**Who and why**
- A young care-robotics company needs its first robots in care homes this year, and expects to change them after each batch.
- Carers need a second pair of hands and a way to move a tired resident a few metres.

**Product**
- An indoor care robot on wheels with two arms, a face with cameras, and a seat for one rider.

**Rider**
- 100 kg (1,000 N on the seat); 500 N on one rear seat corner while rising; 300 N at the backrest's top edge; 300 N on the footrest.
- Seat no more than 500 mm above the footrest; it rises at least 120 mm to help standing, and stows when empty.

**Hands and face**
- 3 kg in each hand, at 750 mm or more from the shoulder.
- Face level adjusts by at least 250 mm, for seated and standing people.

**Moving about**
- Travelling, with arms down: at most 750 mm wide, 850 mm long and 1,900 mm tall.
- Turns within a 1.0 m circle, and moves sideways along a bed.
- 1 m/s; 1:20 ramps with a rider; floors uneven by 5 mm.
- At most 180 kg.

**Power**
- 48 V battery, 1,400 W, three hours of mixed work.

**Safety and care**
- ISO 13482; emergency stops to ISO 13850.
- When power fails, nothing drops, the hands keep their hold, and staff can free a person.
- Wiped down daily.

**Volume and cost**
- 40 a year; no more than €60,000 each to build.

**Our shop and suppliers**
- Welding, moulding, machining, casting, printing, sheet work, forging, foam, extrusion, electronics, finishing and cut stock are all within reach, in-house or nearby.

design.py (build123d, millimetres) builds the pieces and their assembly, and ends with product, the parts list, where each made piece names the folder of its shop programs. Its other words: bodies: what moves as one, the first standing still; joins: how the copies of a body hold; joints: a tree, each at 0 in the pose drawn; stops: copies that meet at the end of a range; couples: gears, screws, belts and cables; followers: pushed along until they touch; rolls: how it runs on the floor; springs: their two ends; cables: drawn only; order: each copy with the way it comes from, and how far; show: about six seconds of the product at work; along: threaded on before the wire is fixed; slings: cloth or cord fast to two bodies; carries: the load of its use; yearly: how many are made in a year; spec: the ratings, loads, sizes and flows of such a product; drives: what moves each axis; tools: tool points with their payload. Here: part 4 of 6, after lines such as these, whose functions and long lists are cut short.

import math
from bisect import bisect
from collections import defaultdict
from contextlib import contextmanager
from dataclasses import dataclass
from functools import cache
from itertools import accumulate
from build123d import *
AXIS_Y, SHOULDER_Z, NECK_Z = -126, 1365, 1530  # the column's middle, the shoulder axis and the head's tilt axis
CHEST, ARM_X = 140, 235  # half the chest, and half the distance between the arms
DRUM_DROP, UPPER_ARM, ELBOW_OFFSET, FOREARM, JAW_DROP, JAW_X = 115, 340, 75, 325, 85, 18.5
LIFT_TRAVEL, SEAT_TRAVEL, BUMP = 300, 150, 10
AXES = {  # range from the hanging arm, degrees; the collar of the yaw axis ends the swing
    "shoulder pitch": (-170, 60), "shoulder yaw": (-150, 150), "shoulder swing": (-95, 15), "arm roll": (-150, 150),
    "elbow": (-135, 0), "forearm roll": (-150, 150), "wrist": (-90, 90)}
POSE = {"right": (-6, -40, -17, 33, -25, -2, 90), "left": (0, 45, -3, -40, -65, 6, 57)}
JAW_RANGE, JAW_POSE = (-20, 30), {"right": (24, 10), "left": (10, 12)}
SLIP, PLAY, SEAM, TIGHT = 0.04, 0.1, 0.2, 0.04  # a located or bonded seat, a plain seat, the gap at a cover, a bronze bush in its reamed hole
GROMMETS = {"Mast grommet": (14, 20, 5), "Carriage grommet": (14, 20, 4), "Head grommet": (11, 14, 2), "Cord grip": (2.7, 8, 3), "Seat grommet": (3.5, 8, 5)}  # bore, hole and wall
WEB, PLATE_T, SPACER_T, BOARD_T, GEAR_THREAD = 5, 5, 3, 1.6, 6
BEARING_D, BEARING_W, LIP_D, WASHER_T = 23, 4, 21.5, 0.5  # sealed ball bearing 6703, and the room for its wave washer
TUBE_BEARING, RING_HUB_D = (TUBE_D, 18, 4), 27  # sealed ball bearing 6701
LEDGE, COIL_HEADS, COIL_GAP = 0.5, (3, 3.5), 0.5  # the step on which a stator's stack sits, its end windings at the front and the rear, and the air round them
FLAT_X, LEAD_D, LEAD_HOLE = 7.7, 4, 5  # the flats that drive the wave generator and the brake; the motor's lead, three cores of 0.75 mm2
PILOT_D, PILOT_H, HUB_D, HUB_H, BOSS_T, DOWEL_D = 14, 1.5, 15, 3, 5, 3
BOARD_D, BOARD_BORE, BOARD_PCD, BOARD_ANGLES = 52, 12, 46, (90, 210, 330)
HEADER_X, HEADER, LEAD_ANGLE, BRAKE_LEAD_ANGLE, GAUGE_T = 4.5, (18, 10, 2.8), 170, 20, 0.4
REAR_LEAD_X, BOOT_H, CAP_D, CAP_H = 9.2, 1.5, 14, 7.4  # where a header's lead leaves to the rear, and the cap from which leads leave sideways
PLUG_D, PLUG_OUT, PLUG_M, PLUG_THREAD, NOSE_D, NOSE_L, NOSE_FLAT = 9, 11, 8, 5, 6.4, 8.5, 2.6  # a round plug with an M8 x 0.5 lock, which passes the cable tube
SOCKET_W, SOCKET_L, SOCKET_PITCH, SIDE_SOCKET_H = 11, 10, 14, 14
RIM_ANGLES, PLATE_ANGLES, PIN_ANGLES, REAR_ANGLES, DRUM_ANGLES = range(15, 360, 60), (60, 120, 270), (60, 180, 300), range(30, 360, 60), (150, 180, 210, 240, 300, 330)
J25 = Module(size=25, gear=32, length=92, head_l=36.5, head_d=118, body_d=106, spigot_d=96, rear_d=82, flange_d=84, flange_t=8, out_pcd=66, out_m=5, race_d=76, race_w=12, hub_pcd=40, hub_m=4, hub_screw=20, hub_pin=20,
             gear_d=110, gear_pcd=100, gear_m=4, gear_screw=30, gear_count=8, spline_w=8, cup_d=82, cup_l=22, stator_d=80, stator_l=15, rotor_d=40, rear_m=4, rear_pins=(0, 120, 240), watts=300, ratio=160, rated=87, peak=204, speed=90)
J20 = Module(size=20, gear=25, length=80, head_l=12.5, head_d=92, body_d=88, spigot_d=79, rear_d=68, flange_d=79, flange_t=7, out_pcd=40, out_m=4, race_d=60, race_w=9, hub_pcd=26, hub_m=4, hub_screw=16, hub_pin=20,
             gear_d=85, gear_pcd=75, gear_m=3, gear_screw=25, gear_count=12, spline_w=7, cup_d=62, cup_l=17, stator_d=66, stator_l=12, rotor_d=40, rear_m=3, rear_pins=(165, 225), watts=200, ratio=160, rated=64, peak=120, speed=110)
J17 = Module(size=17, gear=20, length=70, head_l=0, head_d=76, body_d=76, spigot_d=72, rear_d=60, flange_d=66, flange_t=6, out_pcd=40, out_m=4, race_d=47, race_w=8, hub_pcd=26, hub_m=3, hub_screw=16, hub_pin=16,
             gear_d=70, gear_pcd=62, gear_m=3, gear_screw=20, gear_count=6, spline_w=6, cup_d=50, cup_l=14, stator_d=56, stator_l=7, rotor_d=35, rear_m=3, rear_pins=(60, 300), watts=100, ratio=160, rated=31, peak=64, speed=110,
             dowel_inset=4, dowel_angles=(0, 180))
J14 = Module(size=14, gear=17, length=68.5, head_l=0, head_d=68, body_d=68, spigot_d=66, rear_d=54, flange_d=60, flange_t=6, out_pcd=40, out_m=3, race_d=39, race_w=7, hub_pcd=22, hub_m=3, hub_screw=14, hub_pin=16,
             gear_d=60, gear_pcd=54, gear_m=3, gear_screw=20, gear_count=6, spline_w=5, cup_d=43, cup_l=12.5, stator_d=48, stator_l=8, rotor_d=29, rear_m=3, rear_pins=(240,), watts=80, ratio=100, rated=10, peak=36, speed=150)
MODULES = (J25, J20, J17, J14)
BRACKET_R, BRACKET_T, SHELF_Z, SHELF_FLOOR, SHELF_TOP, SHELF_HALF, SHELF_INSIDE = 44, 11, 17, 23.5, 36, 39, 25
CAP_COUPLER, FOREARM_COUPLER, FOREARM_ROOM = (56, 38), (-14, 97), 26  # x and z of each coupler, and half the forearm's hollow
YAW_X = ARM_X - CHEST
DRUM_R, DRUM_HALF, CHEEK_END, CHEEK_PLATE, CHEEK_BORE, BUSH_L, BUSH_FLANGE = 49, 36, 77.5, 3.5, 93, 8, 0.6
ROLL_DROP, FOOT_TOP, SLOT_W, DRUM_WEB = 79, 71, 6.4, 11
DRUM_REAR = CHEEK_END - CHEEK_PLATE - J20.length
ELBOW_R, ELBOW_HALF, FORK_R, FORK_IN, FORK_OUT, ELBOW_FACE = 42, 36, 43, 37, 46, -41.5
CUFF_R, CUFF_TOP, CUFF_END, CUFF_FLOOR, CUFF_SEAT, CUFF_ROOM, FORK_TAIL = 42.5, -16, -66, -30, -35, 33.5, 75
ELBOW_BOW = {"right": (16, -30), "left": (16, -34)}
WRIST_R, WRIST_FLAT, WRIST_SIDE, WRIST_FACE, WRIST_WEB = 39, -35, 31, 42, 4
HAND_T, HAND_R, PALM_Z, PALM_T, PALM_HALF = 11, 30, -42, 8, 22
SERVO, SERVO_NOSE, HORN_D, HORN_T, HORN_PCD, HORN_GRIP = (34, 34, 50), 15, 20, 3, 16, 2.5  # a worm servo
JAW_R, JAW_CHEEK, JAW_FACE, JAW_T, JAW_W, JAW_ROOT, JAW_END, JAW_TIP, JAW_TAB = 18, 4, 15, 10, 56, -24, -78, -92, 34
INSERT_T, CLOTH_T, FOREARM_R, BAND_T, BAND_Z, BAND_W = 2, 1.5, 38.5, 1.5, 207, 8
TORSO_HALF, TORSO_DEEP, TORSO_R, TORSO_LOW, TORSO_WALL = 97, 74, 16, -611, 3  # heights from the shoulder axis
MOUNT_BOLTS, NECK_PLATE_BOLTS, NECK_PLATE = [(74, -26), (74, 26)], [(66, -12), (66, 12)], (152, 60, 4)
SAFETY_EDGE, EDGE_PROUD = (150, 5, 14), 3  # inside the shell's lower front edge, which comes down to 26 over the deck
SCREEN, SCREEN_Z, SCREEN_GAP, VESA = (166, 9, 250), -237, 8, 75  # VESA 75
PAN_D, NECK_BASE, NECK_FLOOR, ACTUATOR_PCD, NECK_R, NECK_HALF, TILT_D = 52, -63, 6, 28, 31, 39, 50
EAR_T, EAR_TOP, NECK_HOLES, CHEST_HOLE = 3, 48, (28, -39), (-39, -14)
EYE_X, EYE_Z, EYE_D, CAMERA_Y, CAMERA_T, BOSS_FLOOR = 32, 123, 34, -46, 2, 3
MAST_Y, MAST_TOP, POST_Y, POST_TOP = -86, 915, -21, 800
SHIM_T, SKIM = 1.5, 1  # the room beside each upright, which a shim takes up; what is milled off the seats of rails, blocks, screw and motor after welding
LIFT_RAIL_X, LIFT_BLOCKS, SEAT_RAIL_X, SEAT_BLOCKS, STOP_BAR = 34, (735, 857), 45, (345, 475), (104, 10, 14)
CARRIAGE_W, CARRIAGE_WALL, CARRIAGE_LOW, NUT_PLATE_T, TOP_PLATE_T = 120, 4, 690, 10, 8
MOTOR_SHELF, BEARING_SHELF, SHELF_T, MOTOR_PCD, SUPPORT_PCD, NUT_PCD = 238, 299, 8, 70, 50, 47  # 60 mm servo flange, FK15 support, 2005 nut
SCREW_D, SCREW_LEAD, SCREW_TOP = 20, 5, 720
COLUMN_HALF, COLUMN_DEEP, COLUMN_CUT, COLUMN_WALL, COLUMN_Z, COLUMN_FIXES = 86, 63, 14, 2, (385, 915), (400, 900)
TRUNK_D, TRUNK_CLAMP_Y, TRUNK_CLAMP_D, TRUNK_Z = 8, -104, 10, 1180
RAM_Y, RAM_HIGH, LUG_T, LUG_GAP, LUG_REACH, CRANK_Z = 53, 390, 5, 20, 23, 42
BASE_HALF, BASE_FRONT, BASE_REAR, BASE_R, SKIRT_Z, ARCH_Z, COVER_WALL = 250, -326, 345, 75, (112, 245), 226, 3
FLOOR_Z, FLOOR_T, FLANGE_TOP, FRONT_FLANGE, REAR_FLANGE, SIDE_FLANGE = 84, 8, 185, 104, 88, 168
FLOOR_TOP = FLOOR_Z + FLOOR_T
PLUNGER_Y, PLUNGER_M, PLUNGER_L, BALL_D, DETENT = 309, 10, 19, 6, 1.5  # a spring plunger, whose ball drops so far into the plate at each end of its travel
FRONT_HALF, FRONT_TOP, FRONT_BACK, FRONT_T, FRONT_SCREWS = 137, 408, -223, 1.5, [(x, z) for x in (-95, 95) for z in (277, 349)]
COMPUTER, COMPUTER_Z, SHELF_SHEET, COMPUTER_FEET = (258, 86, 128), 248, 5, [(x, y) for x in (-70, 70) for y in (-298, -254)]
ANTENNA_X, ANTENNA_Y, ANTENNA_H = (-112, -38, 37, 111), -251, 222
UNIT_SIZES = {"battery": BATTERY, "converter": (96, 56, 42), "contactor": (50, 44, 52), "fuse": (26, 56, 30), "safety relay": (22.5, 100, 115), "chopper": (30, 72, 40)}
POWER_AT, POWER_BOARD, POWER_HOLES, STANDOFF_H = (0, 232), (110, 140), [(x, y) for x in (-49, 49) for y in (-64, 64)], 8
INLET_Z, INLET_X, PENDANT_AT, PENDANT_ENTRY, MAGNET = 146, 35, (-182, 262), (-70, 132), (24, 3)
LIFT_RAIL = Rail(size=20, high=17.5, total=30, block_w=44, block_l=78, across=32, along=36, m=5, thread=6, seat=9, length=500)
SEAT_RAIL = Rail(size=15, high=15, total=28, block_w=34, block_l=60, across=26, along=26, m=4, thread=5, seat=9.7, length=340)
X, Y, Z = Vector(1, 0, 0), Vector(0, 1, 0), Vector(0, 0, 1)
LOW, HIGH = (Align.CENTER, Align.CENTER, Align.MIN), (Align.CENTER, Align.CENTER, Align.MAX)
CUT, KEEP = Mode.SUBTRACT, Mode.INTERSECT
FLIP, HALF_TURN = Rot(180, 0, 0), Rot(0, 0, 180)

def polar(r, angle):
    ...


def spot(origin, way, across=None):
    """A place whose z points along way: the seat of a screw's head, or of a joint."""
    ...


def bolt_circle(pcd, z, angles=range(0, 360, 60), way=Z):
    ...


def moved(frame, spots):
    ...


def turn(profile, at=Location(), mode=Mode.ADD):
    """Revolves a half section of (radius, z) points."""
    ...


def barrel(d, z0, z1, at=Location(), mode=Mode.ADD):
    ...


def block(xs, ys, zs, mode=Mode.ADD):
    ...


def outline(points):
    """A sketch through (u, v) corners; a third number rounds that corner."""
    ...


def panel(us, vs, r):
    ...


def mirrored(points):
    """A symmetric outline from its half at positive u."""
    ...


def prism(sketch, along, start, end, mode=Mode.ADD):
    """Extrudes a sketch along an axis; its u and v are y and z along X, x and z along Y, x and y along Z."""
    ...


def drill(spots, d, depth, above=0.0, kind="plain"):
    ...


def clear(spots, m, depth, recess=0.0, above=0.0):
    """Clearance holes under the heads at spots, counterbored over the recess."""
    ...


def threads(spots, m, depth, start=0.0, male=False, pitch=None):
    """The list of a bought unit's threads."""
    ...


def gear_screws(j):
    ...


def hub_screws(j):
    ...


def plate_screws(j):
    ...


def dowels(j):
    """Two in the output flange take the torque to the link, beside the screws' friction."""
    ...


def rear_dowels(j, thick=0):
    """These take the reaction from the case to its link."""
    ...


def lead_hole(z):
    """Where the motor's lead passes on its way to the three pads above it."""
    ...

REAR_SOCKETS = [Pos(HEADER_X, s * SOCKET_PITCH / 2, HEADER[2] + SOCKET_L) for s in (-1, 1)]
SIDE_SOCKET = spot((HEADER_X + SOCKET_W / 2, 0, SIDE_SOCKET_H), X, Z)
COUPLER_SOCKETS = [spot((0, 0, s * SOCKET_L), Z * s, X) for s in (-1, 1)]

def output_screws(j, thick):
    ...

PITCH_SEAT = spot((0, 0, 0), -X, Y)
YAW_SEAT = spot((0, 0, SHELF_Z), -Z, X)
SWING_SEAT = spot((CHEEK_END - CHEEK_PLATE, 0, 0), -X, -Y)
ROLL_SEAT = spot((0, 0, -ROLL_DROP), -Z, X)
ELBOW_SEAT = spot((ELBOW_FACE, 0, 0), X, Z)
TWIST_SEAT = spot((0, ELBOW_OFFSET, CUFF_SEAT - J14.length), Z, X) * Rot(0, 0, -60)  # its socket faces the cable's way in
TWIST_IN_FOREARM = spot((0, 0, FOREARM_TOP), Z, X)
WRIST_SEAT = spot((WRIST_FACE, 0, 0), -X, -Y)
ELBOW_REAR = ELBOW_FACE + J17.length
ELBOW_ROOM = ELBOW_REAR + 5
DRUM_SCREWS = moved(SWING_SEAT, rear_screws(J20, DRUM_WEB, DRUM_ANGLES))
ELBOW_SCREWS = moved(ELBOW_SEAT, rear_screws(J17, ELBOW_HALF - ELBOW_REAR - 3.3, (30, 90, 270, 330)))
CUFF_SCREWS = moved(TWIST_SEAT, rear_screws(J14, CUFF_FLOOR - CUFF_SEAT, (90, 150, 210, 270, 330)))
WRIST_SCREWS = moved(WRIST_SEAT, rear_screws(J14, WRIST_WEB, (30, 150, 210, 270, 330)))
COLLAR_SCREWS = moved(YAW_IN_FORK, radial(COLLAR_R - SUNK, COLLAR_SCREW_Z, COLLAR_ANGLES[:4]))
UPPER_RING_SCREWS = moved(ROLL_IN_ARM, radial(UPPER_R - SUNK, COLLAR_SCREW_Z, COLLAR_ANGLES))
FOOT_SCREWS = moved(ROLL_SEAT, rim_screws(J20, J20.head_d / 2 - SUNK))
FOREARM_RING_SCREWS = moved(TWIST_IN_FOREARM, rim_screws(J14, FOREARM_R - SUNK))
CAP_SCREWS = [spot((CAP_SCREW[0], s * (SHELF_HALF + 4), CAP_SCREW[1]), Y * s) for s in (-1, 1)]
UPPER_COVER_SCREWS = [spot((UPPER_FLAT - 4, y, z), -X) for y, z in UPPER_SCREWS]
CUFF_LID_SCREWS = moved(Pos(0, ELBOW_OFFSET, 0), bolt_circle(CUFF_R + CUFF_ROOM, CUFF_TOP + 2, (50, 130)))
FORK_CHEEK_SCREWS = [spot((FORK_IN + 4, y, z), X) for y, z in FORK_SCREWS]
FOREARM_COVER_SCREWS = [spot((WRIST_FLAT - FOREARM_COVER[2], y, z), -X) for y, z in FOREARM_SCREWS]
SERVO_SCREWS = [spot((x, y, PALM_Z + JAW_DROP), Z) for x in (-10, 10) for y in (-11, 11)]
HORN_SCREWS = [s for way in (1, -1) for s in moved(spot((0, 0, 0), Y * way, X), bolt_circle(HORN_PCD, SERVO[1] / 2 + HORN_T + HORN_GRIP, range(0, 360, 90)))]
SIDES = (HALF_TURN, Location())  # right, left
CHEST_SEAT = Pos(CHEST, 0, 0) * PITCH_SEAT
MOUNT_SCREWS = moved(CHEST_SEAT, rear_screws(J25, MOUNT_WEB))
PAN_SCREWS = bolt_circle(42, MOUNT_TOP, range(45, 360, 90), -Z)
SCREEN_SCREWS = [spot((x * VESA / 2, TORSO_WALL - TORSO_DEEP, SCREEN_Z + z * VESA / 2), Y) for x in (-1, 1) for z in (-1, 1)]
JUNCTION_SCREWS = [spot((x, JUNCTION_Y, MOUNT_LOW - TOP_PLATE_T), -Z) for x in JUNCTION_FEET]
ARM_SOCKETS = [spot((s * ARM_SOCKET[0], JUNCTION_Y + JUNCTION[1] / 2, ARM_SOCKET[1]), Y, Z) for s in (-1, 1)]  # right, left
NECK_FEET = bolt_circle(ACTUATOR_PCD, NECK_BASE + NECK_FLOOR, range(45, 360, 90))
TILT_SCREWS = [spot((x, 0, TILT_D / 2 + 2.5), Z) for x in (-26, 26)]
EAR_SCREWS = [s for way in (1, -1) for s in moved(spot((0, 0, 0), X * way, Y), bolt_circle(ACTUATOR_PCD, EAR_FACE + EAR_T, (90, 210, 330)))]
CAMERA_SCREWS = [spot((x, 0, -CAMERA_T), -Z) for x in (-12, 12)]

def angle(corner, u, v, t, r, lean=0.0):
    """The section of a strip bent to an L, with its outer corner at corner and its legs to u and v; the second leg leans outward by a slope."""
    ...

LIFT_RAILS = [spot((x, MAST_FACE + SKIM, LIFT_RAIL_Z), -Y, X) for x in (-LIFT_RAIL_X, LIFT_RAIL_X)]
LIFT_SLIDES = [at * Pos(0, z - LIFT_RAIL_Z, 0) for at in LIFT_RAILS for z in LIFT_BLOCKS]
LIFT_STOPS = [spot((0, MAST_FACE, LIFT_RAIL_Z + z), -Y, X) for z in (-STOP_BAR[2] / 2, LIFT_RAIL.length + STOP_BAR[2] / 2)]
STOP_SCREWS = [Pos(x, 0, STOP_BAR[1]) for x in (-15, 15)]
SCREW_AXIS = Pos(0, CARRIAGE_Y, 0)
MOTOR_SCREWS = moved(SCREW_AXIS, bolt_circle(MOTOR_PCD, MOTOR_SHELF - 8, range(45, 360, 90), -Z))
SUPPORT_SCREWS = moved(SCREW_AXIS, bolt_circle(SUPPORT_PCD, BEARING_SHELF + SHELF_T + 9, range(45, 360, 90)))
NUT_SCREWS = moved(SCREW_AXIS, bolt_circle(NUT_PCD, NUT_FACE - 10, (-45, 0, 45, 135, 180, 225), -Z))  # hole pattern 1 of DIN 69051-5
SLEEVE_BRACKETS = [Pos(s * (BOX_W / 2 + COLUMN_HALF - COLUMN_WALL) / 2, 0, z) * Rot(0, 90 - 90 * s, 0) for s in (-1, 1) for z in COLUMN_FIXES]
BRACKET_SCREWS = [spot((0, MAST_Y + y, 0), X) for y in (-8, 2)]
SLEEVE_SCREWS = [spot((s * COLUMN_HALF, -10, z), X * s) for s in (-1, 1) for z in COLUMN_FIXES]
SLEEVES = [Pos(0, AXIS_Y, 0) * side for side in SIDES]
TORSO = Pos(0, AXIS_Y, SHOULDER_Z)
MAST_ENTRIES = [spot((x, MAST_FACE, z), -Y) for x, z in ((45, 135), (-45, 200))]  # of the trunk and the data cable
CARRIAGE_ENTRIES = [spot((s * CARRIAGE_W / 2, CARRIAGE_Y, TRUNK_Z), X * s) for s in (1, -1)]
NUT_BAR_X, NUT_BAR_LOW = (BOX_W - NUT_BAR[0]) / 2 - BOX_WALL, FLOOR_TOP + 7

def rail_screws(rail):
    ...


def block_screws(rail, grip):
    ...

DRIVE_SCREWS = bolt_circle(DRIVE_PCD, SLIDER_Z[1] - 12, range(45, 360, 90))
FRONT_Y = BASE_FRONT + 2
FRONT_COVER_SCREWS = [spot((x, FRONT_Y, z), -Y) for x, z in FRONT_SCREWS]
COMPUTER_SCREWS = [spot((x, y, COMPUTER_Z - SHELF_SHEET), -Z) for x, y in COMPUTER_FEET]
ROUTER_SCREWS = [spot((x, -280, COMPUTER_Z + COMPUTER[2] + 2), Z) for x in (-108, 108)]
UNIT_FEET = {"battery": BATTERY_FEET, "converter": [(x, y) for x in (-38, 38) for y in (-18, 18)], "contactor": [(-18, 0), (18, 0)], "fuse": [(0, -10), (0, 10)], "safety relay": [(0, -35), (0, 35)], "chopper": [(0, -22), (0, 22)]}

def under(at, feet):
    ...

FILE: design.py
@cache
def make_router():
    z = COMPUTER_Z + COMPUTER[2]
    with BuildPart() as router:
        block((-115, 115), (-290, -270), (z, z + 2))
        prism(panel((-100, 100), (-310, -245), 4), Z, z, z + 24)
        clear(ROUTER_SCREWS, 4, 2)
    return router.part


@cache
def make_front_cover():
    with BuildPart() as cover:
        prism(angle((FRONT_Y, FRONT_TOP), FRONT_BACK, SKIRT_Z[1] + 1, FRONT_T, 12), X, -FRONT_HALF, FRONT_HALF)
        prism(outline(mirrored([(FRONT_HALF, SKIRT_Z[1] + 1, 12), (FRONT_HALF, FRONT_TOP + 1)])), Y, FRONT_Y - 1, 0, KEEP)
        clear(FRONT_COVER_SCREWS, 4, FRONT_T)
    return cover.part


@cache
def make_antenna():
    with BuildPart() as antenna:
        turn([(0, MAGNET[1]), (MAGNET[0] / 2 + PLAY, MAGNET[1]), (MAGNET[0] / 2 + PLAY, 0), (15, 0), (15, 6), (12, 11), (5, 15), (3.5, 24), (2.5, 62), (0.8, 62), (0.8, 82), (3.5, 82), (3.5, 108), (0.8, 108), (0.8, 172), (2, 172), (2, 198), (0.8, 198),
              (0.8, ANTENNA_H - 9), (1.6, ANTENNA_H - 9), (1.6, ANTENNA_H), (0, ANTENNA_H)])
    return antenna.part


@cache
def make_unit(kind):
    """The case of a bought electrical unit, with its terminals on top."""
    w, d, h = UNIT_SIZES[kind]
    with BuildPart() as unit:
        prism(panel((-w / 2, w / 2), (-d / 2, d / 2), 5), Z, FLOOR_TOP, FLOOR_TOP + h)
        for y in (-1, 1):
            barrel(10, FLOOR_TOP + h, FLOOR_TOP + h + 6, Pos(0, y * (d / 2 - 10), 0))
        drill(under((0, 0), UNIT_FEET[kind]), 5, FLOOR_T + 10)
    return unit.part


@cache
def make_power_board():
    w, d = POWER_BOARD
    with BuildPart() as board:
        Box(w, d, BOARD_T, align=LOW)
        drill([Pos(x, y, BOARD_T) for x, y in POWER_HOLES], 3.2, BOARD_T)
    return board.part


@cache
def make_pendant():
    with BuildPart() as pendant:
        prism(panel((-35, 35), (-19, 19), 4), Z, 0, 46)
        turn([(0, 46), (14, 46), (14, 50), (10, 56), (0, 58)], Pos(17, 0, 0))
        barrel(10, 35, 44, spot((0, 0, 30), X))
    return pendant.part


@cache
def make_pendant_stop():
    with BuildPart() as stop:
        turn([(0, 46), (10, 46), (10, 54), (14.5, 54), (14.5, 63), (12, 66), (0, 66)], Pos(-17, 0, 0))
    return stop.part


# ---------------------------------------------------------------- what each piece is made of, or bought as
SILVER, BLACK_ALLOY, SILVER_PAINT, WHITE, GREY, BLACK, STEEL_PAINT = "#bdbab2 anodised", "#18181a anodised", "#bdbab2 paint", "#f1eee6 paint", "#6c6b68 paint", "#141415 plastic", "#3b3c3e paint"
ALLOY, SHEET_ALLOY, STEEL, NYLON = "aluminium 6061-T6", "aluminium 5052-H32", "mild steel S235", "PA12"
SCREWS = {"Cap": "ISO4762", "Sunk": "ISO10642", "Button": "ISO7380", "Tapping": "TAPPING"}  # each machine screw goes in with medium threadlocker
pieces = {}


def made(material, finish, *names):
    for name in names:
        pieces[name] = {"folder": name.lower().replace(" ", "_"), "material": material, "finish": finish}


def bought(name, as_, grams, finish="steel", material="steel C45", tapped=None):
    pieces[name] = {"bought": as_, "grams": grams, "finish": finish, "material": material, **({"threads": tapped} if tapped else {})}


def socket_threads(mouths):
    return threads(mouths, PLUG_M, PLUG_THREAD + 1, pitch=0.5)


for j, (outer, inner, spline, cup, wave, stator, rotor) in zip(MODULES, [(640, 370, 250, 80, 180, 470, 90), (285, 175, 125, 40, 75, 220, 65), (185, 90, 75, 22, 33, 100, 33), (120, 50, 50, 15, 30, 83, 23)]):
    made(ALLOY, BLACK_ALLOY, f"Module case {j.size}")
    made("aluminium 7075-T6", SILVER, f"Output flange {j.size}")
    made("alloy steel 42CrMo4", "steel", f"Rotor shaft {j.size}")
    made(ALLOY, "aluminium", f"Rear plate {j.size}", f"Cable tube {j.size}")
    bearing, gear, motor = f"crossed roller bearing for a size {j.gear} gear, full complement", f"flat strain wave gear, size {j.gear}, {j.ratio} to 1", f"frameless brushless motor 48 V {j.watts} W"
    bought(f"Outer race {j.size}", bearing, outer)
    bought(f"Inner race {j.size}", bearing, inner)
    bought(f"Lip seal {j.size}", f"lip seal {j.race_d} x {j.race_d + 7} x 2.5", 2, "black rubber", "rubber NBR")
    bought(f"Circular spline {j.size}", gear, spline)
    bought(f"Flexspline {j.size}", gear, cup, tapped=threads(hub_screws(j), j.hub_m, BOSS_T, j.race_z - j.hub_m - 0.3))
    bought(f"Wave generator {j.size}", gear, wave)
    bought(f"Drive pin {j.hub_pin}", f"hardened dowel pin ISO 8734 {DOWEL_D} x {j.hub_pin}", 1)
    bought(f"Torque gauge {j.size}", f"ring of foil strain gauges, size {j.gear}", 1, "#c8862c plastic", "PET")
    bought(f"Stator {j.size}", motor, stator, "copper")
    bought(f"Rotor {j.size}", motor, rotor, "blackened steel")
made(ALLOY, "aluminium", "Ring hub")
made(NYLON, BLACK, "Jaw insert", "Guide pad", "Screen spacer", "Hub cap", "Deck post", "Foot post", "Crank guide")
made("FR4", "#1c6b3c plastic", "Driver board", "Power board")
pieces["Elbow bearing inner"] = pieces["Elbow bearing outer"] = {"bought": "BEARING 6805"}
for ring in ("inner", "outer"):
    bought(f"Rotor bearing {ring}", "sealed ball bearing 6703-2RS", 2)
    bought(f"Tube bearing {ring}", "sealed ball bearing 6701-2RS", 1.5)
pieces["Dowel"], pieces["Lock nut"] = {"bought": f"ISO2338 {DOWEL_D}x8"}, {"bought": "ISO7040 M8"}
bought("Wave washer", "wave washer for a bearing of 23, 25 N", 0.2, material="spring steel")
pieces["Wave washer"]["flexible"] = True
BRAKE = "slim spring-applied brake 48 V 6 W, 0.8 Nm, with counter plate"
bought("Brake body", BRAKE, 125, "blackened steel")
bought("Brake disc", BRAKE, 12)
bought("Motor ring", "nonius magnet ring, 32 and 31 pole pairs of 3 mm", 5, "dark grey plastic")
bought("Output ring", "nonius magnet ring with hub, 16 and 15 pole pairs of 3 mm", 3, "dark grey plastic")
bought("Driver spacer", f"spacer 2.7 x 4.5 x {SPACER_T}", 0.1, "aluminium", ALLOY)
POLES = "2 poles of 48 V 15 A and 5 of 4 A"
bought("Plug", f"keyed round plug with a screw lock, moulded on its lead, {POLES}", 2.5, "nickel", "PA6", threads([Location()], PLUG_M, PLUG_THREAD, male=True, pitch=0.5))
bought("Header", f"board header with moulded-in straight leads, {POLES}", 2, "white plastic", "PA6")
bought("Angle header", f"board header with moulded-in angled leads, {POLES}", 2.5, "white plastic", "PA6")
bought("Socket header", f"board header with two keyed sockets, {POLES}", 6, "white plastic", "PA6", socket_threads(REAR_SOCKETS))
bought("Angle socket", f"board header with an angled keyed socket, {POLES}", 4, "white plastic", "PA6", socket_threads([SIDE_SOCKET]))
bought("Lead coupler", f"keyed coupler with an adhesive foot, {POLES}", 4, "white plastic", "PA6", socket_threads(COUPLER_SOCKETS))
bought("Lead grommet", f"grommet sleeve for a {LEAD_D} lead", 0.05, "black rubber", "rubber NBR")
bought("Cable grip", f"split cord grip bush for a cable of {TRUNK_D}", 0.7, "black rubber", "rubber NBR")
for name, (bore, hole, wall) in GROMMETS.items():
    bought(name, f"split rubber grommet {bore} x {hole} x {wall}", round(hole * wall / 50, 1) + 0.2, "black rubber", "rubber NBR")

made(ALLOY, SILVER, "Shoulder bracket", "Shoulder cheek", "Drum", "Drum cap", "Upper arm", "Elbow fork", "Elbow cheek", "Forearm", "Hand bracket")
made(SHEET_ALLOY, SILVER, "Forearm cover")
made(NYLON, SILVER_PAINT, "Shoulder cap A", "Shoulder cap B", "Upper arm cover", "Cuff lid", "Yoke cover")
made("acetal (POM)", BLACK, "Drum bush")
made(NYLON, "#f1eee6 plastic", "Jaw")
made("rubber NBR", "#e9e2d0 plastic", "Jaw pad")
JAW_SERVO = "self-locking worm servo with declutch button and CAN bus, 12 V 8 W, 5 Nm, 7 Nm stalled"
bought("Servo case", JAW_SERVO, 135, "#9b9a96 paint", ALLOY, threads(SERVO_SCREWS, 3, 8, PALM_T))
bought("Servo horn", JAW_SERVO, 8, "aluminium", ALLOY, threads(HORN_SCREWS, 2, HORN_T, HORN_GRIP))
for side in POSE:
    bought(f"Oversleeve {side}", "cloth oversleeve with elastic cuffs", 30, "#171b27 fabric", "fabric")
for name in ("Arm band", "Hand band"):
    bought(name, f"elastic band for the {name.lower().split()[0]}", 3, "black rubber", "rubber")

made(ALLOY, "aluminium", "Shoulder mount", "Side strap", "Neck plate", "Sleeve bracket", "Stop bar")
made("ABS", WHITE, "Torso front", "Torso back", "Deck")
made("ABS", GREY, "Skirt")
made(ALLOY, WHITE, "Handle")
made(NYLON, WHITE, "Post cap", "Side lip", "Head shell")
made(NYLON, GREY, "Neck")
made(NYLON, "#0b0b0d paint", "Visor")
made(SHEET_ALLOY, GREY, "Head fork")
made(SHEET_ALLOY, "aluminium", "Camera plate", "Computer shelf")

bought("Junction box", "harness junction box with four branch fuses, bus coupler, USB hub and two separate 12 V converters", 180, BLACK, "ABS", threads(JUNCTION_SCREWS, 4, 10, TOP_PLATE_T) + socket_threads(ARM_SOCKETS))
bought("Safety edge", "self-adhesive switching edge with a break contact, %d x %d x %d" % SAFETY_EDGE, 10, "black rubber", "rubber EPDM")
bought("Screen", "touch screen 11 inch 12 V 8 W", 520, "#08080a plastic", "ABS", threads(SCREEN_SCREWS, 4, 6, TORSO_WALL + SCREEN_GAP))
PANEL_THREAD = threads([Location()], 22, 13, male=True, pitch=1)
bought("Stop button", "emergency stop button with two break contacts, 22 mm", 25, "#c4141e plastic", "ABS", PANEL_THREAD)
bought("Talk button", "push button, 22 mm", 25, "chrome", "ABS", PANEL_THREAD)
bought("Release button", "hold-to-run push button, 22 mm", 20, BLACK, "ABS", PANEL_THREAD)
bought("Key switch", "key switch, 22 mm", 30, "chrome", "ABS", PANEL_THREAD)
bought("Charging inlet", "charging inlet 58 V 10 A with a break contact, 22 mm", 30, BLACK, "ABS", PANEL_THREAD)
bought("Contact block", "fixing nut with terminal block, 22 mm", 15, BLACK, "ABS", threads([Location()], 22, 13, pitch=1))
PAN, TILT = "hollow servo actuator 48 V 3 Nm with absolute encoder and torque-off input", "twin-flange servo actuator 48 V 3 Nm with absolute encoder and torque-off input"
bought("Pan case", PAN, 230, BLACK_ALLOY, ALLOY, threads(PAN_SCREWS, 3, 8, NECK_PLATE[2]))
bought("Pan output", PAN, 50, "aluminium", ALLOY, threads(moved(Pos(0, 0, NECK_Z - SHOULDER_Z), NECK_FEET), 3, 7, NECK_FLOOR))
bought("Tilt case", TILT, 300, BLACK_ALLOY, ALLOY, threads(TILT_SCREWS, 3, 7.5, 2.5))
bought("Tilt output", TILT, 70, "aluminium", ALLOY, threads(EAR_SCREWS, 3, 6, EAR_T))
bought("Camera", "USB camera with lens, 5 V 1 W", 45, "#1e2024 plastic", "ABS", threads(CAMERA_SCREWS, 3, 7, CAMERA_T))
bought("Speaker", "USB speaker and microphone, 5 V 3 W", 40, BLACK, "ABS", threads(CAMERA_SCREWS, 3, 7, CAMERA_T))

made(STEEL, STEEL_PAINT, "Chassis tray", "Girder", "Ram lug", "Mast", "Nut bar", "Motor shelf", "Bearing shelf", "Lift carriage", "Nut plate", "Top plate")
made(STEEL, WHITE, "Seat post", "Seat carriage", "Seat lug", "Seat drive lug", "Seat pan", "Seat rib", "Wing rib", "Cross rib", "Back rib", "Seat guard")
made("steel C45", WHITE, "Torque arm")
made("steel DC01", "zinc steel", "Girder shim")
made("aluminium 6063-T6", "#a9a8a3 anodised", "Column sleeve")
made("foam", "#d9c38f plastic", "Seat cushion")
made("foam", "#e9e2d0 plastic", "Back cushion")
for name, rail, grams in (("Lift", LIFT_RAIL, (1100, 300)), ("Seat", SEAT_RAIL, (490, 180))):
    bought(f"{name} rail", f"profile rail, size {rail.size}, {rail.length} long", grams[0])
    bought(f"{name} block", f"ball runner block, size {rail.size}", grams[1], tapped=threads(block_screws(rail, 0), rail.m, rail.thread))
SERVO_MOTOR, BALL_SCREW, SUPPORT = "servo motor 48 V 400 W with separately fed brake, absolute encoder, driver with torque-off input, and hand key socket", f"ball screw {SCREW_D} x {SCREW_LEAD} with flanged nut", "screw support FK15 with angular contact bearings"
SUPPORT_LOW = BEARING_SHELF + SHELF_T - 17
bought("Lift motor", SERVO_MOTOR, 1480, BLACK_ALLOY)
bought("Lift motor shaft", SERVO_MOTOR, 200)
bought("Coupling", "clamp coupling 14 to 12", 55, "aluminium", ALLOY)
bought("Screw support", SUPPORT, 340, "blackened steel")
bought("Support ring", SUPPORT, 50)
bought("Screw locknut", "precision locknut M15 x 1", 22, tapped=threads([Pos(0, 0, 8)], 15, 8, pitch=1))
bought("Ball screw", BALL_SCREW, 1050, tapped=threads([Pos(0, 0, SUPPORT_LOW + 1)], 15, 10, male=True, pitch=1))
bought("Ball nut", BALL_SCREW, 330)
RAM, FOLD = "self-locking linear actuator 48 V 2000 N, stroke 150, with driver, torque-off input and hand crank socket", "self-locking flat gear motor 48 V 8 Nm with driver, torque-off input and hexagon shaft"
SOLENOID = "spring-loaded solenoid bolt 48 V 12 W with position switch"
bought("Latch body", SOLENOID, 85)
bought("Latch bolt", SOLENOID, 18)
bought("Ram body", RAM, 1150, "aluminium", ALLOY)
bought("Ram rod", RAM, 250)
bought("Fold motor", FOLD, 330)
bought("Fold shaft", FOLD, 18)
bought("Shoulder screw", "shoulder screw 10 x 8, M8 x 8", 18, "blackened steel", tapped=threads([Location()], 8, 8, 8, male=True))
bought("Seat bush", "plain bush 10 x 12 x 5", 1, "bronze", "phosphor bronze")

made(ALLOY, "aluminium", "Slider")
made("steel C45", "steel", "Guide post")
made("spring steel", "steel", "Wheel spring")
made("steel DC01", GREY, "Front cover")
made(ALLOY, BLACK_ALLOY, "Footplate")
made("brass C360", "brass", "Foot guide")
SPRING_PLUNGER = f"spring plunger M{PLUNGER_M} x {PLUNGER_L} with locking patch and acetal ball, 40 N"
bought("Plunger body", SPRING_PLUNGER, 7, "blackened steel", tapped=threads([Pos(0, 0, PLUNGER_L)], PLUNGER_M, PLUNGER_L, male=True))
bought("Plunger ball", SPRING_PLUNGER, 0.2, "white plastic", "acetal (POM)")
WHEEL_DRIVE, WHEEL = "flat outer-rotor servo actuator 48 V 250 W, its 25 to 1 planetary gear inside the stator, with encoder, driver with torque-off input, separately fed brake and release lever", "omni wheel 203 for 100 kg, with ten ribbed rollers on hardened steel carriers"
bought("Guide bush", "plain bush 16 x 18 x 60", 28, "bronze", "phosphor bronze")
bought("Wheel drive", WHEEL_DRIVE, 1500, BLACK_ALLOY, tapped=threads(DRIVE_SCREWS, 5, 10, 12))
bought("Wheel shaft", WHEEL_DRIVE, 320, tapped=threads([Pos(0, 0, 12)], 8, 20))
bought("Wheel key", "parallel key DIN 6885 6 x 6 x 28", 8)
bought("Wheel hub", WHEEL, 1500, "steel", "alloy steel 42CrMo4")
bought("Roller", WHEEL, 65, BLACK, "PA6")
bought("Wheel washer", "washer ISO 7093 M8", 6)
for name, as_, grams, finish in (("Battery", "lithium iron phosphate pack 24 V 30 Ah with protection board and thermistor", 7000, "#27456e plastic"), ("Converter", "converter 48 V to 12 V 20 A with remote on", 450, "aluminium"),
                                 ("Contactor", "contactor 48 V 100 A with two mirror contacts", 280, BLACK), ("Fuse", "bolt-down fuse 80 V 40 A in a covered holder", 55, BLACK),
                                 ("Safety relay", "safety relay 48 V 3 W, two channels, three safety outputs of 5 A, cross-fault detection and monitored start, on a foot", 230, "#d9b419 plastic"),
                                 ("Chopper", "brake chopper with resistor, on at 60 V, 15 A, 1 kJ", 190, "aluminium")):
    bought(name, as_, grams, finish, "ABS", threads(under((0, 0), UNIT_FEET[name.lower()]), 5, 10, FLOOR_T))
bought("Board spacer", f"spacer 3.2 x 6 x {STANDOFF_H}", 0.2, "white plastic", "PA6")
bought("Computer", "fanless industrial computer 12 V 90 W with inertial sensor", 3800, "#2a2b2e paint", ALLOY, threads(FRONT_COVER_SCREWS, 4, 8.5, FRONT_T) + threads(COMPUTER_SCREWS, 4, 7, SHELF_SHEET) + threads(ROUTER_SCREWS, 4, 8, 2))
bought("Router", "5G router 12 V 8 W", 380, "#2a2b2e paint", ALLOY)
bought("Antenna", "whip antenna", 20, BLACK, "ABS")
pieces["Antenna magnet"] = {"bought": "MAGNET %dx%d" % MAGNET}
bought("Range sensor", "solid-state laser range sensor 5 V 1 W", 35, BLACK, "ABS")
bought("Pendant", "pendant box with a two-channel stop and a start button", 110, BLACK, "ABS")
bought("Pendant stop", "pendant box with a two-channel stop and a start button", 12, "#c4141e plastic", "ABS")

# ---------------------------------------------------------------- putting it together
places, bodies = defaultdict(list), defaultdict(list, base=[])
joins, joints, stops, couples, followers, drives, springs, slings, tools, cables = ([] for _ in range(10))
benches = [[]]  # the steps of the whole robot, and of each group that is being built aside
HERE = Location()


def point(frame, p=(0, 0, 0)):
    return list((frame * Pos(*p)).position)


def heading(frame, way):
    return [round(v, 6) for v in (frame * Pos(way)).position - frame.position]


def copy_of(name, at, body):
    places[name].append(at)
    bodies[body].append(f"{name}-{len(places[name])}")
    return bodies[body][-1]


def put(copies, frame=HERE, way=None, travel=40, **more):
    benches[-1].append({"put": copies, **({"from": heading(frame, way), "travel": travel} if way is not None else {}), **more})
    return copies


def fit(name, at, body, way=None, travel=40, **held):
    """Puts one piece in from way, in its own coordinates; held names its joins, as glue=other."""
    [copy] = put([copy_of(name, at, body)], at, way, travel)
    joins.extend([copy, other, word] for word, other in held.items())
    return copy


def unit(way, travel, *parts):
    """Puts in the parts of one bought unit, each a name, a place and a body."""
    return put([copy_of(*part) for part in parts], parts[0][1], way, travel)


def screws(kind, m, length, frame, spots, body, room=15):
    size = f"{m}x{length}" if kind == "Tapping" else f"M{m}x{length}"
    name, alike = f"{kind} screw {size}", defaultdict(list)
    pieces[name] = {"bought": f"{SCREWS[kind]} {size}", "finish": "blackened steel"}
    for at in moved(frame, spots):
        alike[tuple(heading(at, Z))].append(copy_of(name, at, body))
    for way, copies in alike.items():
        put(copies, HERE, Vector(way), length + room)


@contextmanager
def aside(name, frame, way, travel, **more):
    """What is fitted inside this block is built on the bench, and then put on as one."""
    benches.append([])
    yield
    steps = benches.pop()
    benches[-1].append({"group": name, "steps": steps})
    put(["@" + name], frame, way, travel, **more)


def joint(name, on, moves, frame, way, span=None, kind="hinge", **more):
    joints.append({"name": name, "type": kind, "on": on, "moves": moves, "at": point(frame), "axis": heading(frame, way), **({"range": list(span)} if span else {}), **more})


def drive(name, by, rated, peak, speed, brake=True):
    drives.append({"joint": name, "by": list(by), "rated": rated, "peak": peak, "speed": speed, "brake": brake})


def cable(d, *legs, loose=()):
    """A cable through corners, which it rounds; each leg is a body, a frame and corners in that frame. Through the loose ones it curves freely."""
    corners = [(body, Vector(point(frame, p))) for body, frame, *points in legs for p in points]
    ways = [(b - a).normalized() for (_, a), (_, b) in zip(corners, corners[1:])]
    through = [(*corners[0], ways[0])]
    for k, ((body, p), a, b) in enumerate(zip(corners[1:], ways, ways[1:]), 1):
        reach = 3.4 * d * math.tan(math.radians(a.get_angle(b)) / 2)
        through += [(body, p - a * reach, a), (body, p + b * reach, b)] if reach > 1 and k not in loose else [(body, p, (a + b).normalized())]
    through.append((*corners[-1], ways[-1]))
    cables.append({"d": d, "finish": "black rubber", "through": [[body, list(p), list(way)] for body, p, way in through]})


def ball_bearing(name, at, way, outer_body, inner_body):
    return unit(way, 70, (f"{name} outer", at, outer_body), (f"{name} inner", at, inner_body))


def fit_module(name, j, header, case, held_by, output, turns, pinned):
    """Builds one joint module: its case is at case on the body held_by, its output flange at output on the body turns. Its glue is a retaining compound, which lets go when heated."""
    n, rotor, line = j.size, f"{name} rotor", next(each for each in joints if each["name"] == name)

    def level(z):
        return case * Pos(0, 0, z)
    shell = fit(f"Module case {n}", case, held_by)
    front = ball_bearing("Rotor bearing", level(j.web_z - BEARING_W), Z, held_by, rotor)
    stator = fit(f"Stator {n}", level(j.stack_z), held_by, Z, 45, glue=shell)
    with aside(rotor, case, Z, 70):
        shaft = fit(f"Rotor shaft {n}", case, rotor)
        magnets = fit(f"Rotor {n}", level(j.stack_z), rotor, -Z, 35, glue=shaft)
    with aside(f"{name} rear plate", case, Z, 35):
        plate = fit(f"Rear plate {n}", level(j.plate_z), held_by)
        fit("Lead grommet", case * lead_hole(j.plate_z)[0], held_by, Z, 10, press=plate)
    screws("Sunk", 3, 12 if j is J25 else 10, case, plate_screws(j), held_by)
    rear = ball_bearing("Rotor bearing", level(j.bearing_z), Z, held_by, rotor)
    fit("Wave washer", level(j.brake_z - WASHER_T), held_by, Z, 30)
    _, cup, wave = unit(-Z, 45, (f"Circular spline {n}", case, held_by), (f"Flexspline {n}", output, turns), (f"Wave generator {n}", case, rotor))
    fit(f"Torque gauge {n}", output * Pos(0, 0, j.race_z + 1 - GAUGE_T), turns, -Z, 20, glue=cup)
    race, _ = unit(-Z, 35, (f"Outer race {n}", case, held_by), (f"Inner race {n}", output, turns))
    fit(f"Lip seal {n}", level(j.front_z), held_by, -Z, 10, press=race)
    screws("Cap", j.gear_m, j.gear_screw, case, gear_screws(j), held_by)
    with aside(f"{name} output", case, -Z, j.length):
        flange = fit(f"Output flange {n}", output, turns)
        tube = fit(f"Cable tube {n}", output * Pos(0, 0, 1), turns, Z, 20, glue=flange)
        for at in dowels(j):
            fit("Dowel", output * at * Pos(0, 0, -5.5), turns, Z, 10, press=flange)
        for at in bolt_circle(j.hub_pcd, j.race_z + BOSS_T - 0.5 - j.hub_pin, PIN_ANGLES):
            fit(f"Drive pin {j.hub_pin}", output * at, turns, Z, 10, press=flange, glue=flange)  # the light press alone would let one walk into the gear
    screws("Cap", j.hub_m, j.hub_screw, output, hub_screws(j), turns)
    _, disc = unit(Z, 30, ("Brake body", level(j.brake_z), held_by), ("Brake disc", level(j.brake_z), rotor))
    hub = fit("Ring hub", level(j.ring_z), rotor, Z, 20, glue=shaft)
    steady = unit(Z, 20, ("Tube bearing outer", level(j.ring_z - 1 - TUBE_BEARING[2]), rotor), ("Tube bearing inner", level(j.ring_z - 1 - TUBE_BEARING[2]), turns))
    fit("Motor ring", level(j.ring_z), rotor, Z, 15, glue=hub)
    fit("Output ring", output * Pos(0, 0, j.ring_z), turns, Z, 15, glue=tube)
    put([copy_of("Driver spacer", case * at, held_by) for at in bolt_circle(BOARD_PCD, j.ring_z, BOARD_ANGLES)], case, Z, 15)
    board = fit("Driver board", level(j.board_z), held_by, Z, 15)
    screws("Cap", 2.5, 22, case, bolt_circle(BOARD_PCD, j.board_z + BOARD_T, BOARD_ANGLES), held_by)
    fit(header, on_board(j, case), held_by, Z, 10, solder=board)
    for at in rear_dowels(j) * pinned:
        fit("Dowel", case * at * Pos(0, 0, -4.5), held_by, Z, 10, press=shell)
    joins.extend([[front[0], shell, "glue"], [front[1], shaft, "press"], [rear[1], shaft, "press"], [wave, shaft, "glue"], [disc, shaft, "glue"], [steady[0], hub, "glue"], [steady[1], tube, "press"]])
    joints.append({"name": rotor, "type": "hinge", "on": held_by, "moves": rotor, "at": point(case), "axis": line["axis"]})
    couples.append({"follows": rotor, "drive": name, "ratio": -j.ratio if line["on"] == held_by else j.ratio, "between": [wave, cup], "unit": True})
    drive(name, (stator, magnets), j.rated, j.peak, j.speed)
    cable(LEAD_D, (held_by, case, *((*polar(BOARD_PCD / 2, LEAD_ANGLE), z) for z in (j.plate_z - COIL_GAP, j.board_z))))
    cable(1.2, (held_by, case, *((*polar(BOARD_PCD / 2, BRAKE_LEAD_ANGLE), z) for z in (j.ring_z, j.board_z))))
    cable(0.8, (turns, output, (j.boss_r + 0.3, 0, j.race_z + 0.5), (3.6, 0, j.race_z + 0.5), (3.6, 0, j.board_z + BOARD_T)))


def on_board(j, case):
    return case * Pos(0, 0, j.board_z + BOARD_T)


def plug_in(mouth, body, *ways):
    """Gives the leg with which the plug's lead begins or ends. Where it lies in a pocket, it comes in by these ways, in its own coordinates."""
    put([copy_of("Plug", mouth, body)], path=[heading(mouth, move) for move in (Z * (NOSE_L + 1), *(40 * way for way in ways))])
    return body, mouth, (0, 0, PLUG_OUT)


def couple_leads(at, body, way, link):
    fit("Lead coupler", at, body, way, 25, glue=link)
    return [plug_in(at * mouth, body, way) for mouth in COUPLER_SOCKETS]


def build_hand(side, hand_at, hand):
    palm = fit("Hand bracket", hand_at, hand)
    for finger, turned, opened in zip("AB", SIDES, JAW_POSE[side]):
        name, servo = f"{side} jaw {finger}", hand_at * turned * Pos(JAW_X, 0, -JAW_DROP)
        jaw = servo * Rot(0, -opened, 0)
        drive(name, unit(-Z, 20, ("Servo case", servo, hand), ("Servo horn", jaw, name)), 5, 7, 30)
        screws("Sunk", 3, 14, servo, SERVO_SCREWS, hand)
        with aside(name, jaw, X, 50):
            blade = fit("Jaw", jaw, name)
            fit("Jaw insert", jaw, name, X, 10, glue=blade)
            fit("Jaw pad", jaw, name, -X, 10, glue=blade)
        screws("Cap", 2, 5, jaw, HORN_SCREWS, name)
        joint(name, hand, name, servo, -Y, (end - opened for end in JAW_RANGE))
    tools.append({"on": palm, "at": point(hand_at, (0, 0, JAW_END - JAW_DROP)), "payload_kg": 3})
    return palm

def build_arm(side, turned):
    """One arm with its shoulder mount; gives the leg with which its lead leaves for the chest. Both arms are the same, so the right one's drum has its screws on the inside."""
    pose = POSE[side]
    chain = ["torso", *(f"{side} {link}" for link in ("shoulder", "fork", "drum", "upper arm", "elbow fork", "forearm", "hand"))]
    reaches = [point(turned, (CHEST, 0, 0)), point(turned, (YAW_X, 0, 0)), (0, 0, -DRUM_DROP), (0, 0, 0), (0, 0, -UPPER_ARM), (0, ELBOW_OFFSET, 0), (0, 0, -FOREARM)]
    frames, names = [TORSO], [f"{side} {axis}" for axis in AXES]
    for k, (name, span, q, reach, way) in enumerate(zip(names, AXES.values(), pose, reaches, (X, Z, X, Z, X, Z, X))):
        frames.append(frames[-1] * Pos(*reach) * Rot(*(way * q)))
        joint(name, chain[k], chain[k + 1], frames[-1], way, (end - q for end in span))
    _, shoulder, fork, drum, upper, elbow, forearm, hand = chain
    mount, bracket_at, yaw_at, drum_at, roll_at, elbow_at, twist_at, hand_at = TORSO * turned, frames[1] * turned, *frames[2:]
    fork_at, upper_at, forearm_at = yaw_at * Pos(0, 0, -DRUM_DROP), roll_at * Pos(0, 0, -UPPER_ARM), twist_at * Pos(0, 0, -FOREARM)
    wall = FOREARM_ROOM - SOCKET_W / 2
    pitch, yaw, swing, roll = mount * CHEST_SEAT, yaw_at * YAW_SEAT * HALF_TURN, drum_at * SWING_SEAT, roll_at * ROLL_SEAT  # the yaw module's lead stands over the drum's slot
    bend, twist, wrist = upper_at * ELBOW_SEAT, elbow_at * TWIST_SEAT, forearm_at * WRIST_SEAT

    def module(k, j, header, case, held_by, output, turns, pinned=True):
        with aside(f"{names[k]} module", case, -Z, j.length + 10):
            fit_module(names[k], j, header, case, held_by, output, turns, pinned)

    fit("Shoulder mount", mount, "torso")
    module(0, J25, "Header", pitch, "torso", bracket_at * PITCH_SEAT, shoulder)
    screws("Cap", 4, 14, mount, MOUNT_SCREWS, "torso")
    bracket = fit("Shoulder bracket", bracket_at, shoulder, X)
    screws("Cap", 5, 18, bracket_at * PITCH_SEAT, output_screws(J25, BRACKET_T), shoulder)
    with aside(f"{side} limb", yaw_at, -Z, 70):
        fit("Drum", drum_at, drum)
        module(2, J20, "Socket header", swing, drum, fork_at * SWING_SEAT, fork)
        screws("Cap", 3, 16, drum_at, DRUM_SCREWS, drum)
        fit("Shoulder cheek", fork_at, fork, X, 80)
        screws("Sunk", 4, 10, fork_at * SWING_SEAT, output_screws(J20, CHEEK_PLATE), fork)
        module(1, J20, "Header", yaw, fork, bracket_at * Pos(YAW_X, 0, 0) * YAW_SEAT, shoulder, False)  # countersunk screws from the side take its reaction, and the roll module's
        screws("Sunk", 3, 10, fork_at, COLLAR_SCREWS, fork)
        with aside(f"{side} upper arm", roll_at, -Z, 20):
            link = fit("Upper arm", upper_at, upper)
            module(3, J20, "Socket header", roll, upper, drum_at * ROLL_SEAT, drum, False)
            screws("Sunk", 3, 8, upper_at, UPPER_RING_SCREWS, upper)
            module(4, J17, "Angle header", bend, upper, elbow_at * ELBOW_SEAT, elbow)
            screws("Cap", 3, 10, upper_at, ELBOW_SCREWS, upper)
            at_roll = plug_in(on_board(J20, roll) * REAR_SOCKETS[0], upper)
            fit("Upper arm cover", upper_at, upper, -X, 25)
            screws("Cap", 3, 10, upper_at, UPPER_COVER_SCREWS, upper)
        screws("Sunk", 3, 12, drum_at, FOOT_SCREWS, drum)
        at_swing = [plug_in(on_board(J20, swing) * mouth, drum) for mouth in REAR_SOCKETS]
        with aside(f"{side} idle cheek", fork_at, -X, 80):
            cheek = fit("Shoulder cheek", fork_at * HALF_TURN, fork)
            fit("Drum bush", fork_at * spot((-DRUM_HALF - 1, 0, 0), -X), fork, -Z, press=cheek)
            fit("Drum cap", fork_at * spot((-CHEEK_END, 0, 0), -X), fork, Z, 10, glue=cheek)
        screws("Sunk", 3, 10, fork_at * HALF_TURN, COLLAR_SCREWS, fork)
        with aside(f"{side} elbow fork", elbow_at, -X, 100):
            fit("Elbow fork", elbow_at, elbow)
            module(5, J14, "Angle socket", twist, elbow, forearm_at * TWIST_IN_FOREARM, forearm)
            screws("Cap", 3, 10, elbow_at, CUFF_SCREWS, elbow)
        screws("Sunk", 4, 10, elbow_at * ELBOW_SEAT, output_screws(J17, FORK_OUT + ELBOW_FACE), elbow)
        at_twist = plug_in(on_board(J14, twist) * SIDE_SOCKET, elbow, X)
        fit("Cuff lid", elbow_at * Pos(0, ELBOW_OFFSET, CUFF_TOP), elbow, Z, 20)
        screws("Button", 3, 8, elbow_at, CUFF_LID_SCREWS, elbow)
        with aside(f"{side} elbow cheek", elbow_at, X, 20):
            cheek = fit("Elbow cheek", elbow_at, elbow)
            outer, inner = ball_bearing("Elbow bearing", elbow_at * spot((FORK_IN, 0, 0), X), -Z, elbow, upper)
        joins.extend([[outer, cheek, "press"], [inner, link, "press"]])
        screws("Cap", 4, 12, elbow_at, FORK_CHEEK_SCREWS, elbow)
        with aside(f"{side} forearm", twist_at, -Z, 30):
            link = fit("Forearm", forearm_at, forearm)
            module(6, J14, "Angle header", wrist, forearm, hand_at * WRIST_SEAT, hand)
            screws("Cap", 3, 10, forearm_at, WRIST_SCREWS, forearm)
            with aside(f"{side} hand", hand_at, X, 100):
                palm = build_hand(side, hand_at, hand)
            screws("Sunk", 3, 16, hand_at * WRIST_SEAT, output_screws(J14, HAND_T), hand)
        screws("Sunk", 3, 14, forearm_at, FOREARM_RING_SCREWS, forearm)
        in_forearm = couple_leads(forearm_at * Pos(FOREARM_COUPLER[0], wall, FOREARM_COUPLER[1]), forearm, -X, link)
        fit("Forearm cover", forearm_at, forearm, -X, 15)
        screws("Button", 3, 8, forearm_at, FOREARM_COVER_SCREWS, forearm)
        bands = put([copy_of("Arm band", forearm_at * Pos(0, 0, BAND_Z), forearm), copy_of("Hand band", hand_at, hand)], in_place="opened")
        [sleeve] = put([copy_of(f"Oversleeve {side}", forearm_at, forearm)], along=link)
        joins.extend([[bands[0], link, "tie"], [bands[1], palm, "tie"], *([band, sleeve, "sew"] for band in bands)])  # the bands grip by their stretch, and are not knotted
        slings.append([sleeve, forearm, hand])
    screws("Cap", 4, 12, bracket_at * Pos(YAW_X, 0, 0) * YAW_SEAT, output_screws(J20, SHELF_FLOOR - SHELF_Z), shoulder)
    in_cap = couple_leads(bracket_at * spot((CAP_COUPLER[0], 0, CAP_COUPLER[1]), X, Z), shoulder, X, bracket)
    for half, way in (("A", -Y), ("B", Y)):
        fit(f"Shoulder cap {half}", bracket_at, shoulder, way, 75)
    screws("Cap", 4, 12, bracket_at, CAP_SCREWS, shoulder)

    behind, slot, wrist_rear, groove = (ELBOW_REAR + ELBOW_ROOM) / 2, DRUM_REAR - SLOT_W / 2, WRIST_FACE - J14.length - 2.5, WRIST_FACE + HAND_T - 2.5
    under, boot, high, level = (0, 0, 0), (REAR_LEAD_X, 0, HEADER[2] + BOOT_H), CAP_COUPLER[1], CUFF_SEAT - J14.length + J14.board_z + BOARD_T + SIDE_SOCKET_H
    cable(5, ("torso", on_board(J25, pitch), under), (shoulder, bracket_at, (18, 0, 0), (18, 0, high)), in_cap[0])
    cable(5, in_cap[1], (shoulder, bracket_at, (YAW_X, 0, high)), (fork, on_board(J20, yaw), under))
    cable(5, (fork, on_board(J20, yaw), boot), (fork, fork_at, (slot, 0, 16.5), (-33, 0, 16.5), (-70, 0, 49)), (drum, drum_at, (-70, -HEADER_X, -SOCKET_PITCH / 2)), at_swing[0])  # with a loop for the swing
    cable(5, at_swing[1], (drum, drum_at, (-48, -HEADER_X, SOCKET_PITCH / 2), (-48, 16, -24), (DRUM_REAR - 4, 0, -22), (DRUM_REAR - 4, 0, -52), (0, 0, -ROLL_DROP + 5)), (upper, on_board(J20, roll), under))
    cable(4, at_roll, (upper, upper_at, (HEADER_X, SOCKET_PITCH / 2, 140), (behind, 0, 40), (behind, 0, CAP_D / 2)))
    cable(4, (upper, upper_at, (behind, 0, -CAP_D / 2), (behind, 0, -15)),  # it leaves straight down, where the plug lies in the middle of the elbow's range
          (elbow, elbow_at, (behind, *ELBOW_BOW[side]), (behind, 43, level), (15, 49, level)), at_twist)
    cable(4, (elbow, on_board(J14, twist), under), (forearm, forearm_at, (0, 0, 175), (FOREARM_COUPLER[0], wall, 130)), in_forearm[1])
    cable(4, in_forearm[0], (forearm, forearm_at, (FOREARM_COUPLER[0], wall, 66), (wrist_rear, 0, 42), (wrist_rear, 0, CAP_D / 2)))
    cable(3, (forearm, on_board(J14, wrist), under), (hand, hand_at, (groove, 0, 0), (groove, 0, -62), (JAW_X + SERVO[0] / 2, 0, -62)))
    cable(3, (hand, hand_at, (JAW_X - SERVO[0] / 2, 0, -62), (SERVO[0] / 2 - JAW_X, 0, -62)))
    return "torso", on_board(J25, pitch), boot


def panel_fitting(name, at, body, thick):
    fit(name, at, body, Z, 25)
    fit("Contact block", at * Pos(0, 0, -thick), body, -Z, 15)


def grommet(name, at, body, wall):
    fit(name, at, body, Z, 15, snap=wall)


def fit_nut_bars(y, tube):
    for x in (-NUT_BAR_X, NUT_BAR_X):
        fit("Nut bar", Pos(x, y, 0), "base", -Z, 170, weld=tube)


def fit_rails(name, rail, rails, low_stop, length):
    for at in rails:
        fit(f"{name} rail", at, "base", Z, 25)
        screws("Cap", rail.m, length, at, rail_screws(rail), "base")
    return fit_stop_bar(low_stop, Z, 25)


def fit_stop_bar(at, way, travel):
    bar = fit("Stop bar", at, "base", way, travel)
    screws("Cap", 5, 16, at, STOP_SCREWS, "base")
    return bar


def fit_blocks(name, rail, slides, grip, length, body):
    blocks = [fit(f"{name} block", at, body, -Z) for at in slides]
    screws("Cap", rail.m, length, HERE, [at * s for at in slides for s in block_screws(rail, grip)], body)
    return blocks


def ram_lugs(at, body, onto):
    for x in (-1, 1):
        fit("Ram lug", at * Pos(0, 0, x * (LUG_GAP + LUG_T) / 2), body, Y, weld=onto)


def ram_pin(at, body, room):
    screws("Cap", 8, 40, HERE, [at], body, room)
    fit("Lock nut", at * Pos(0, 0, -LUG_GAP - 2 * LUG_T) * FLIP, body, Z, 15)


def build_lift():
    mast, screw = fit("Mast", HERE, "base"), "lift screw"
    for name in ("Motor shelf", "Bearing shelf"):
        fit(name, HERE, "base", -Y, weld=mast)
    fit_nut_bars(MAST_Y, mast)
    for at in MAST_ENTRIES:
        grommet("Mast grommet", at, "base", mast)
    low = fit_rails("Lift", LIFT_RAIL, LIFT_RAILS, LIFT_STOPS[0], 14)
    _, ring = unit(Z, 30, ("Screw support", SCREW_AXIS, "base"), ("Support ring", SCREW_AXIS * Pos(0, 0, SUPPORT_LOW), screw))
    screws("Cap", 5, 16, HERE, SUPPORT_SCREWS, "base")
    spindle, nut = unit(Z, 70, ("Ball screw", SCREW_AXIS, screw), ("Ball nut", SCREW_AXIS, "torso"))
    fit("Screw locknut", SCREW_AXIS * Pos(0, 0, SUPPORT_LOW - 8), screw, -Z, 70)
    coupling = fit("Coupling", SCREW_AXIS * Pos(0, 0, MOTOR_SHELF), screw, -Z, 50, clamp=spindle)
    motor = unit(-Z, 40, ("Lift motor", SCREW_AXIS, "base"), ("Lift motor shaft", SCREW_AXIS, screw))
    joins.append([coupling, motor[1], "clamp"])
    screws("Cap", 5, 16, HERE, MOTOR_SCREWS, "base")
    with aside("lift carriage", HERE, Z, 250):
        carriage = fit("Lift carriage", HERE, "torso")
        fit("Nut plate", HERE, "torso", -Z, weld=carriage)
        fit("Top plate", TORSO, "torso", Z, weld=carriage)
        for at in CARRIAGE_ENTRIES:
            grommet("Carriage grommet", at, "torso", carriage)
        blocks = fit_blocks("Lift", LIFT_RAIL, LIFT_SLIDES, CARRIAGE_WALL - SKIM, 8, "torso")
    screws("Cap", 6, 18, HERE, NUT_SCREWS, "torso", 60)
    high = fit_stop_bar(LIFT_STOPS[1], X, 130)
    for at in SLEEVE_BRACKETS:
        bracket = fit("Sleeve bracket", at, "base", X, 25)
        screws("Cap", 4, 12, at, BRACKET_SCREWS, "base")
        if at.position.Z > COLUMN_FIXES[0] + 1:
            fit("Cable grip", Pos(at.position) * Pos(0, TRUNK_CLAMP_Y, -8), "base", Z, 20, press=bracket)
    for at in SLEEVES:
        fit("Column sleeve", at, "base", -Y, 70)
        screws("Button", 3, 8, at, SLEEVE_SCREWS, "base")
    joint("torso lift", "base", "torso", SCREW_AXIS * Pos(0, 0, LIFT_BLOCKS[0]), Z, (-LIFT_TRAVEL, 0), "slide")
    joint(screw, "base", screw, SCREW_AXIS * Pos(0, 0, BEARING_SHELF), Z)
    stops.extend([{"joint": "torso lift", "at": -LIFT_TRAVEL, "between": [blocks[0], low]}, {"joint": "torso lift", "at": 0, "between": [blocks[1], high]}])
    couples.append({"follows": screw, "drive": "torso lift", "ratio": -360 / SCREW_LEAD, "between": [spindle, nut], "unit": True})
    drive("torso lift", motor, 1400, 4300, 30)
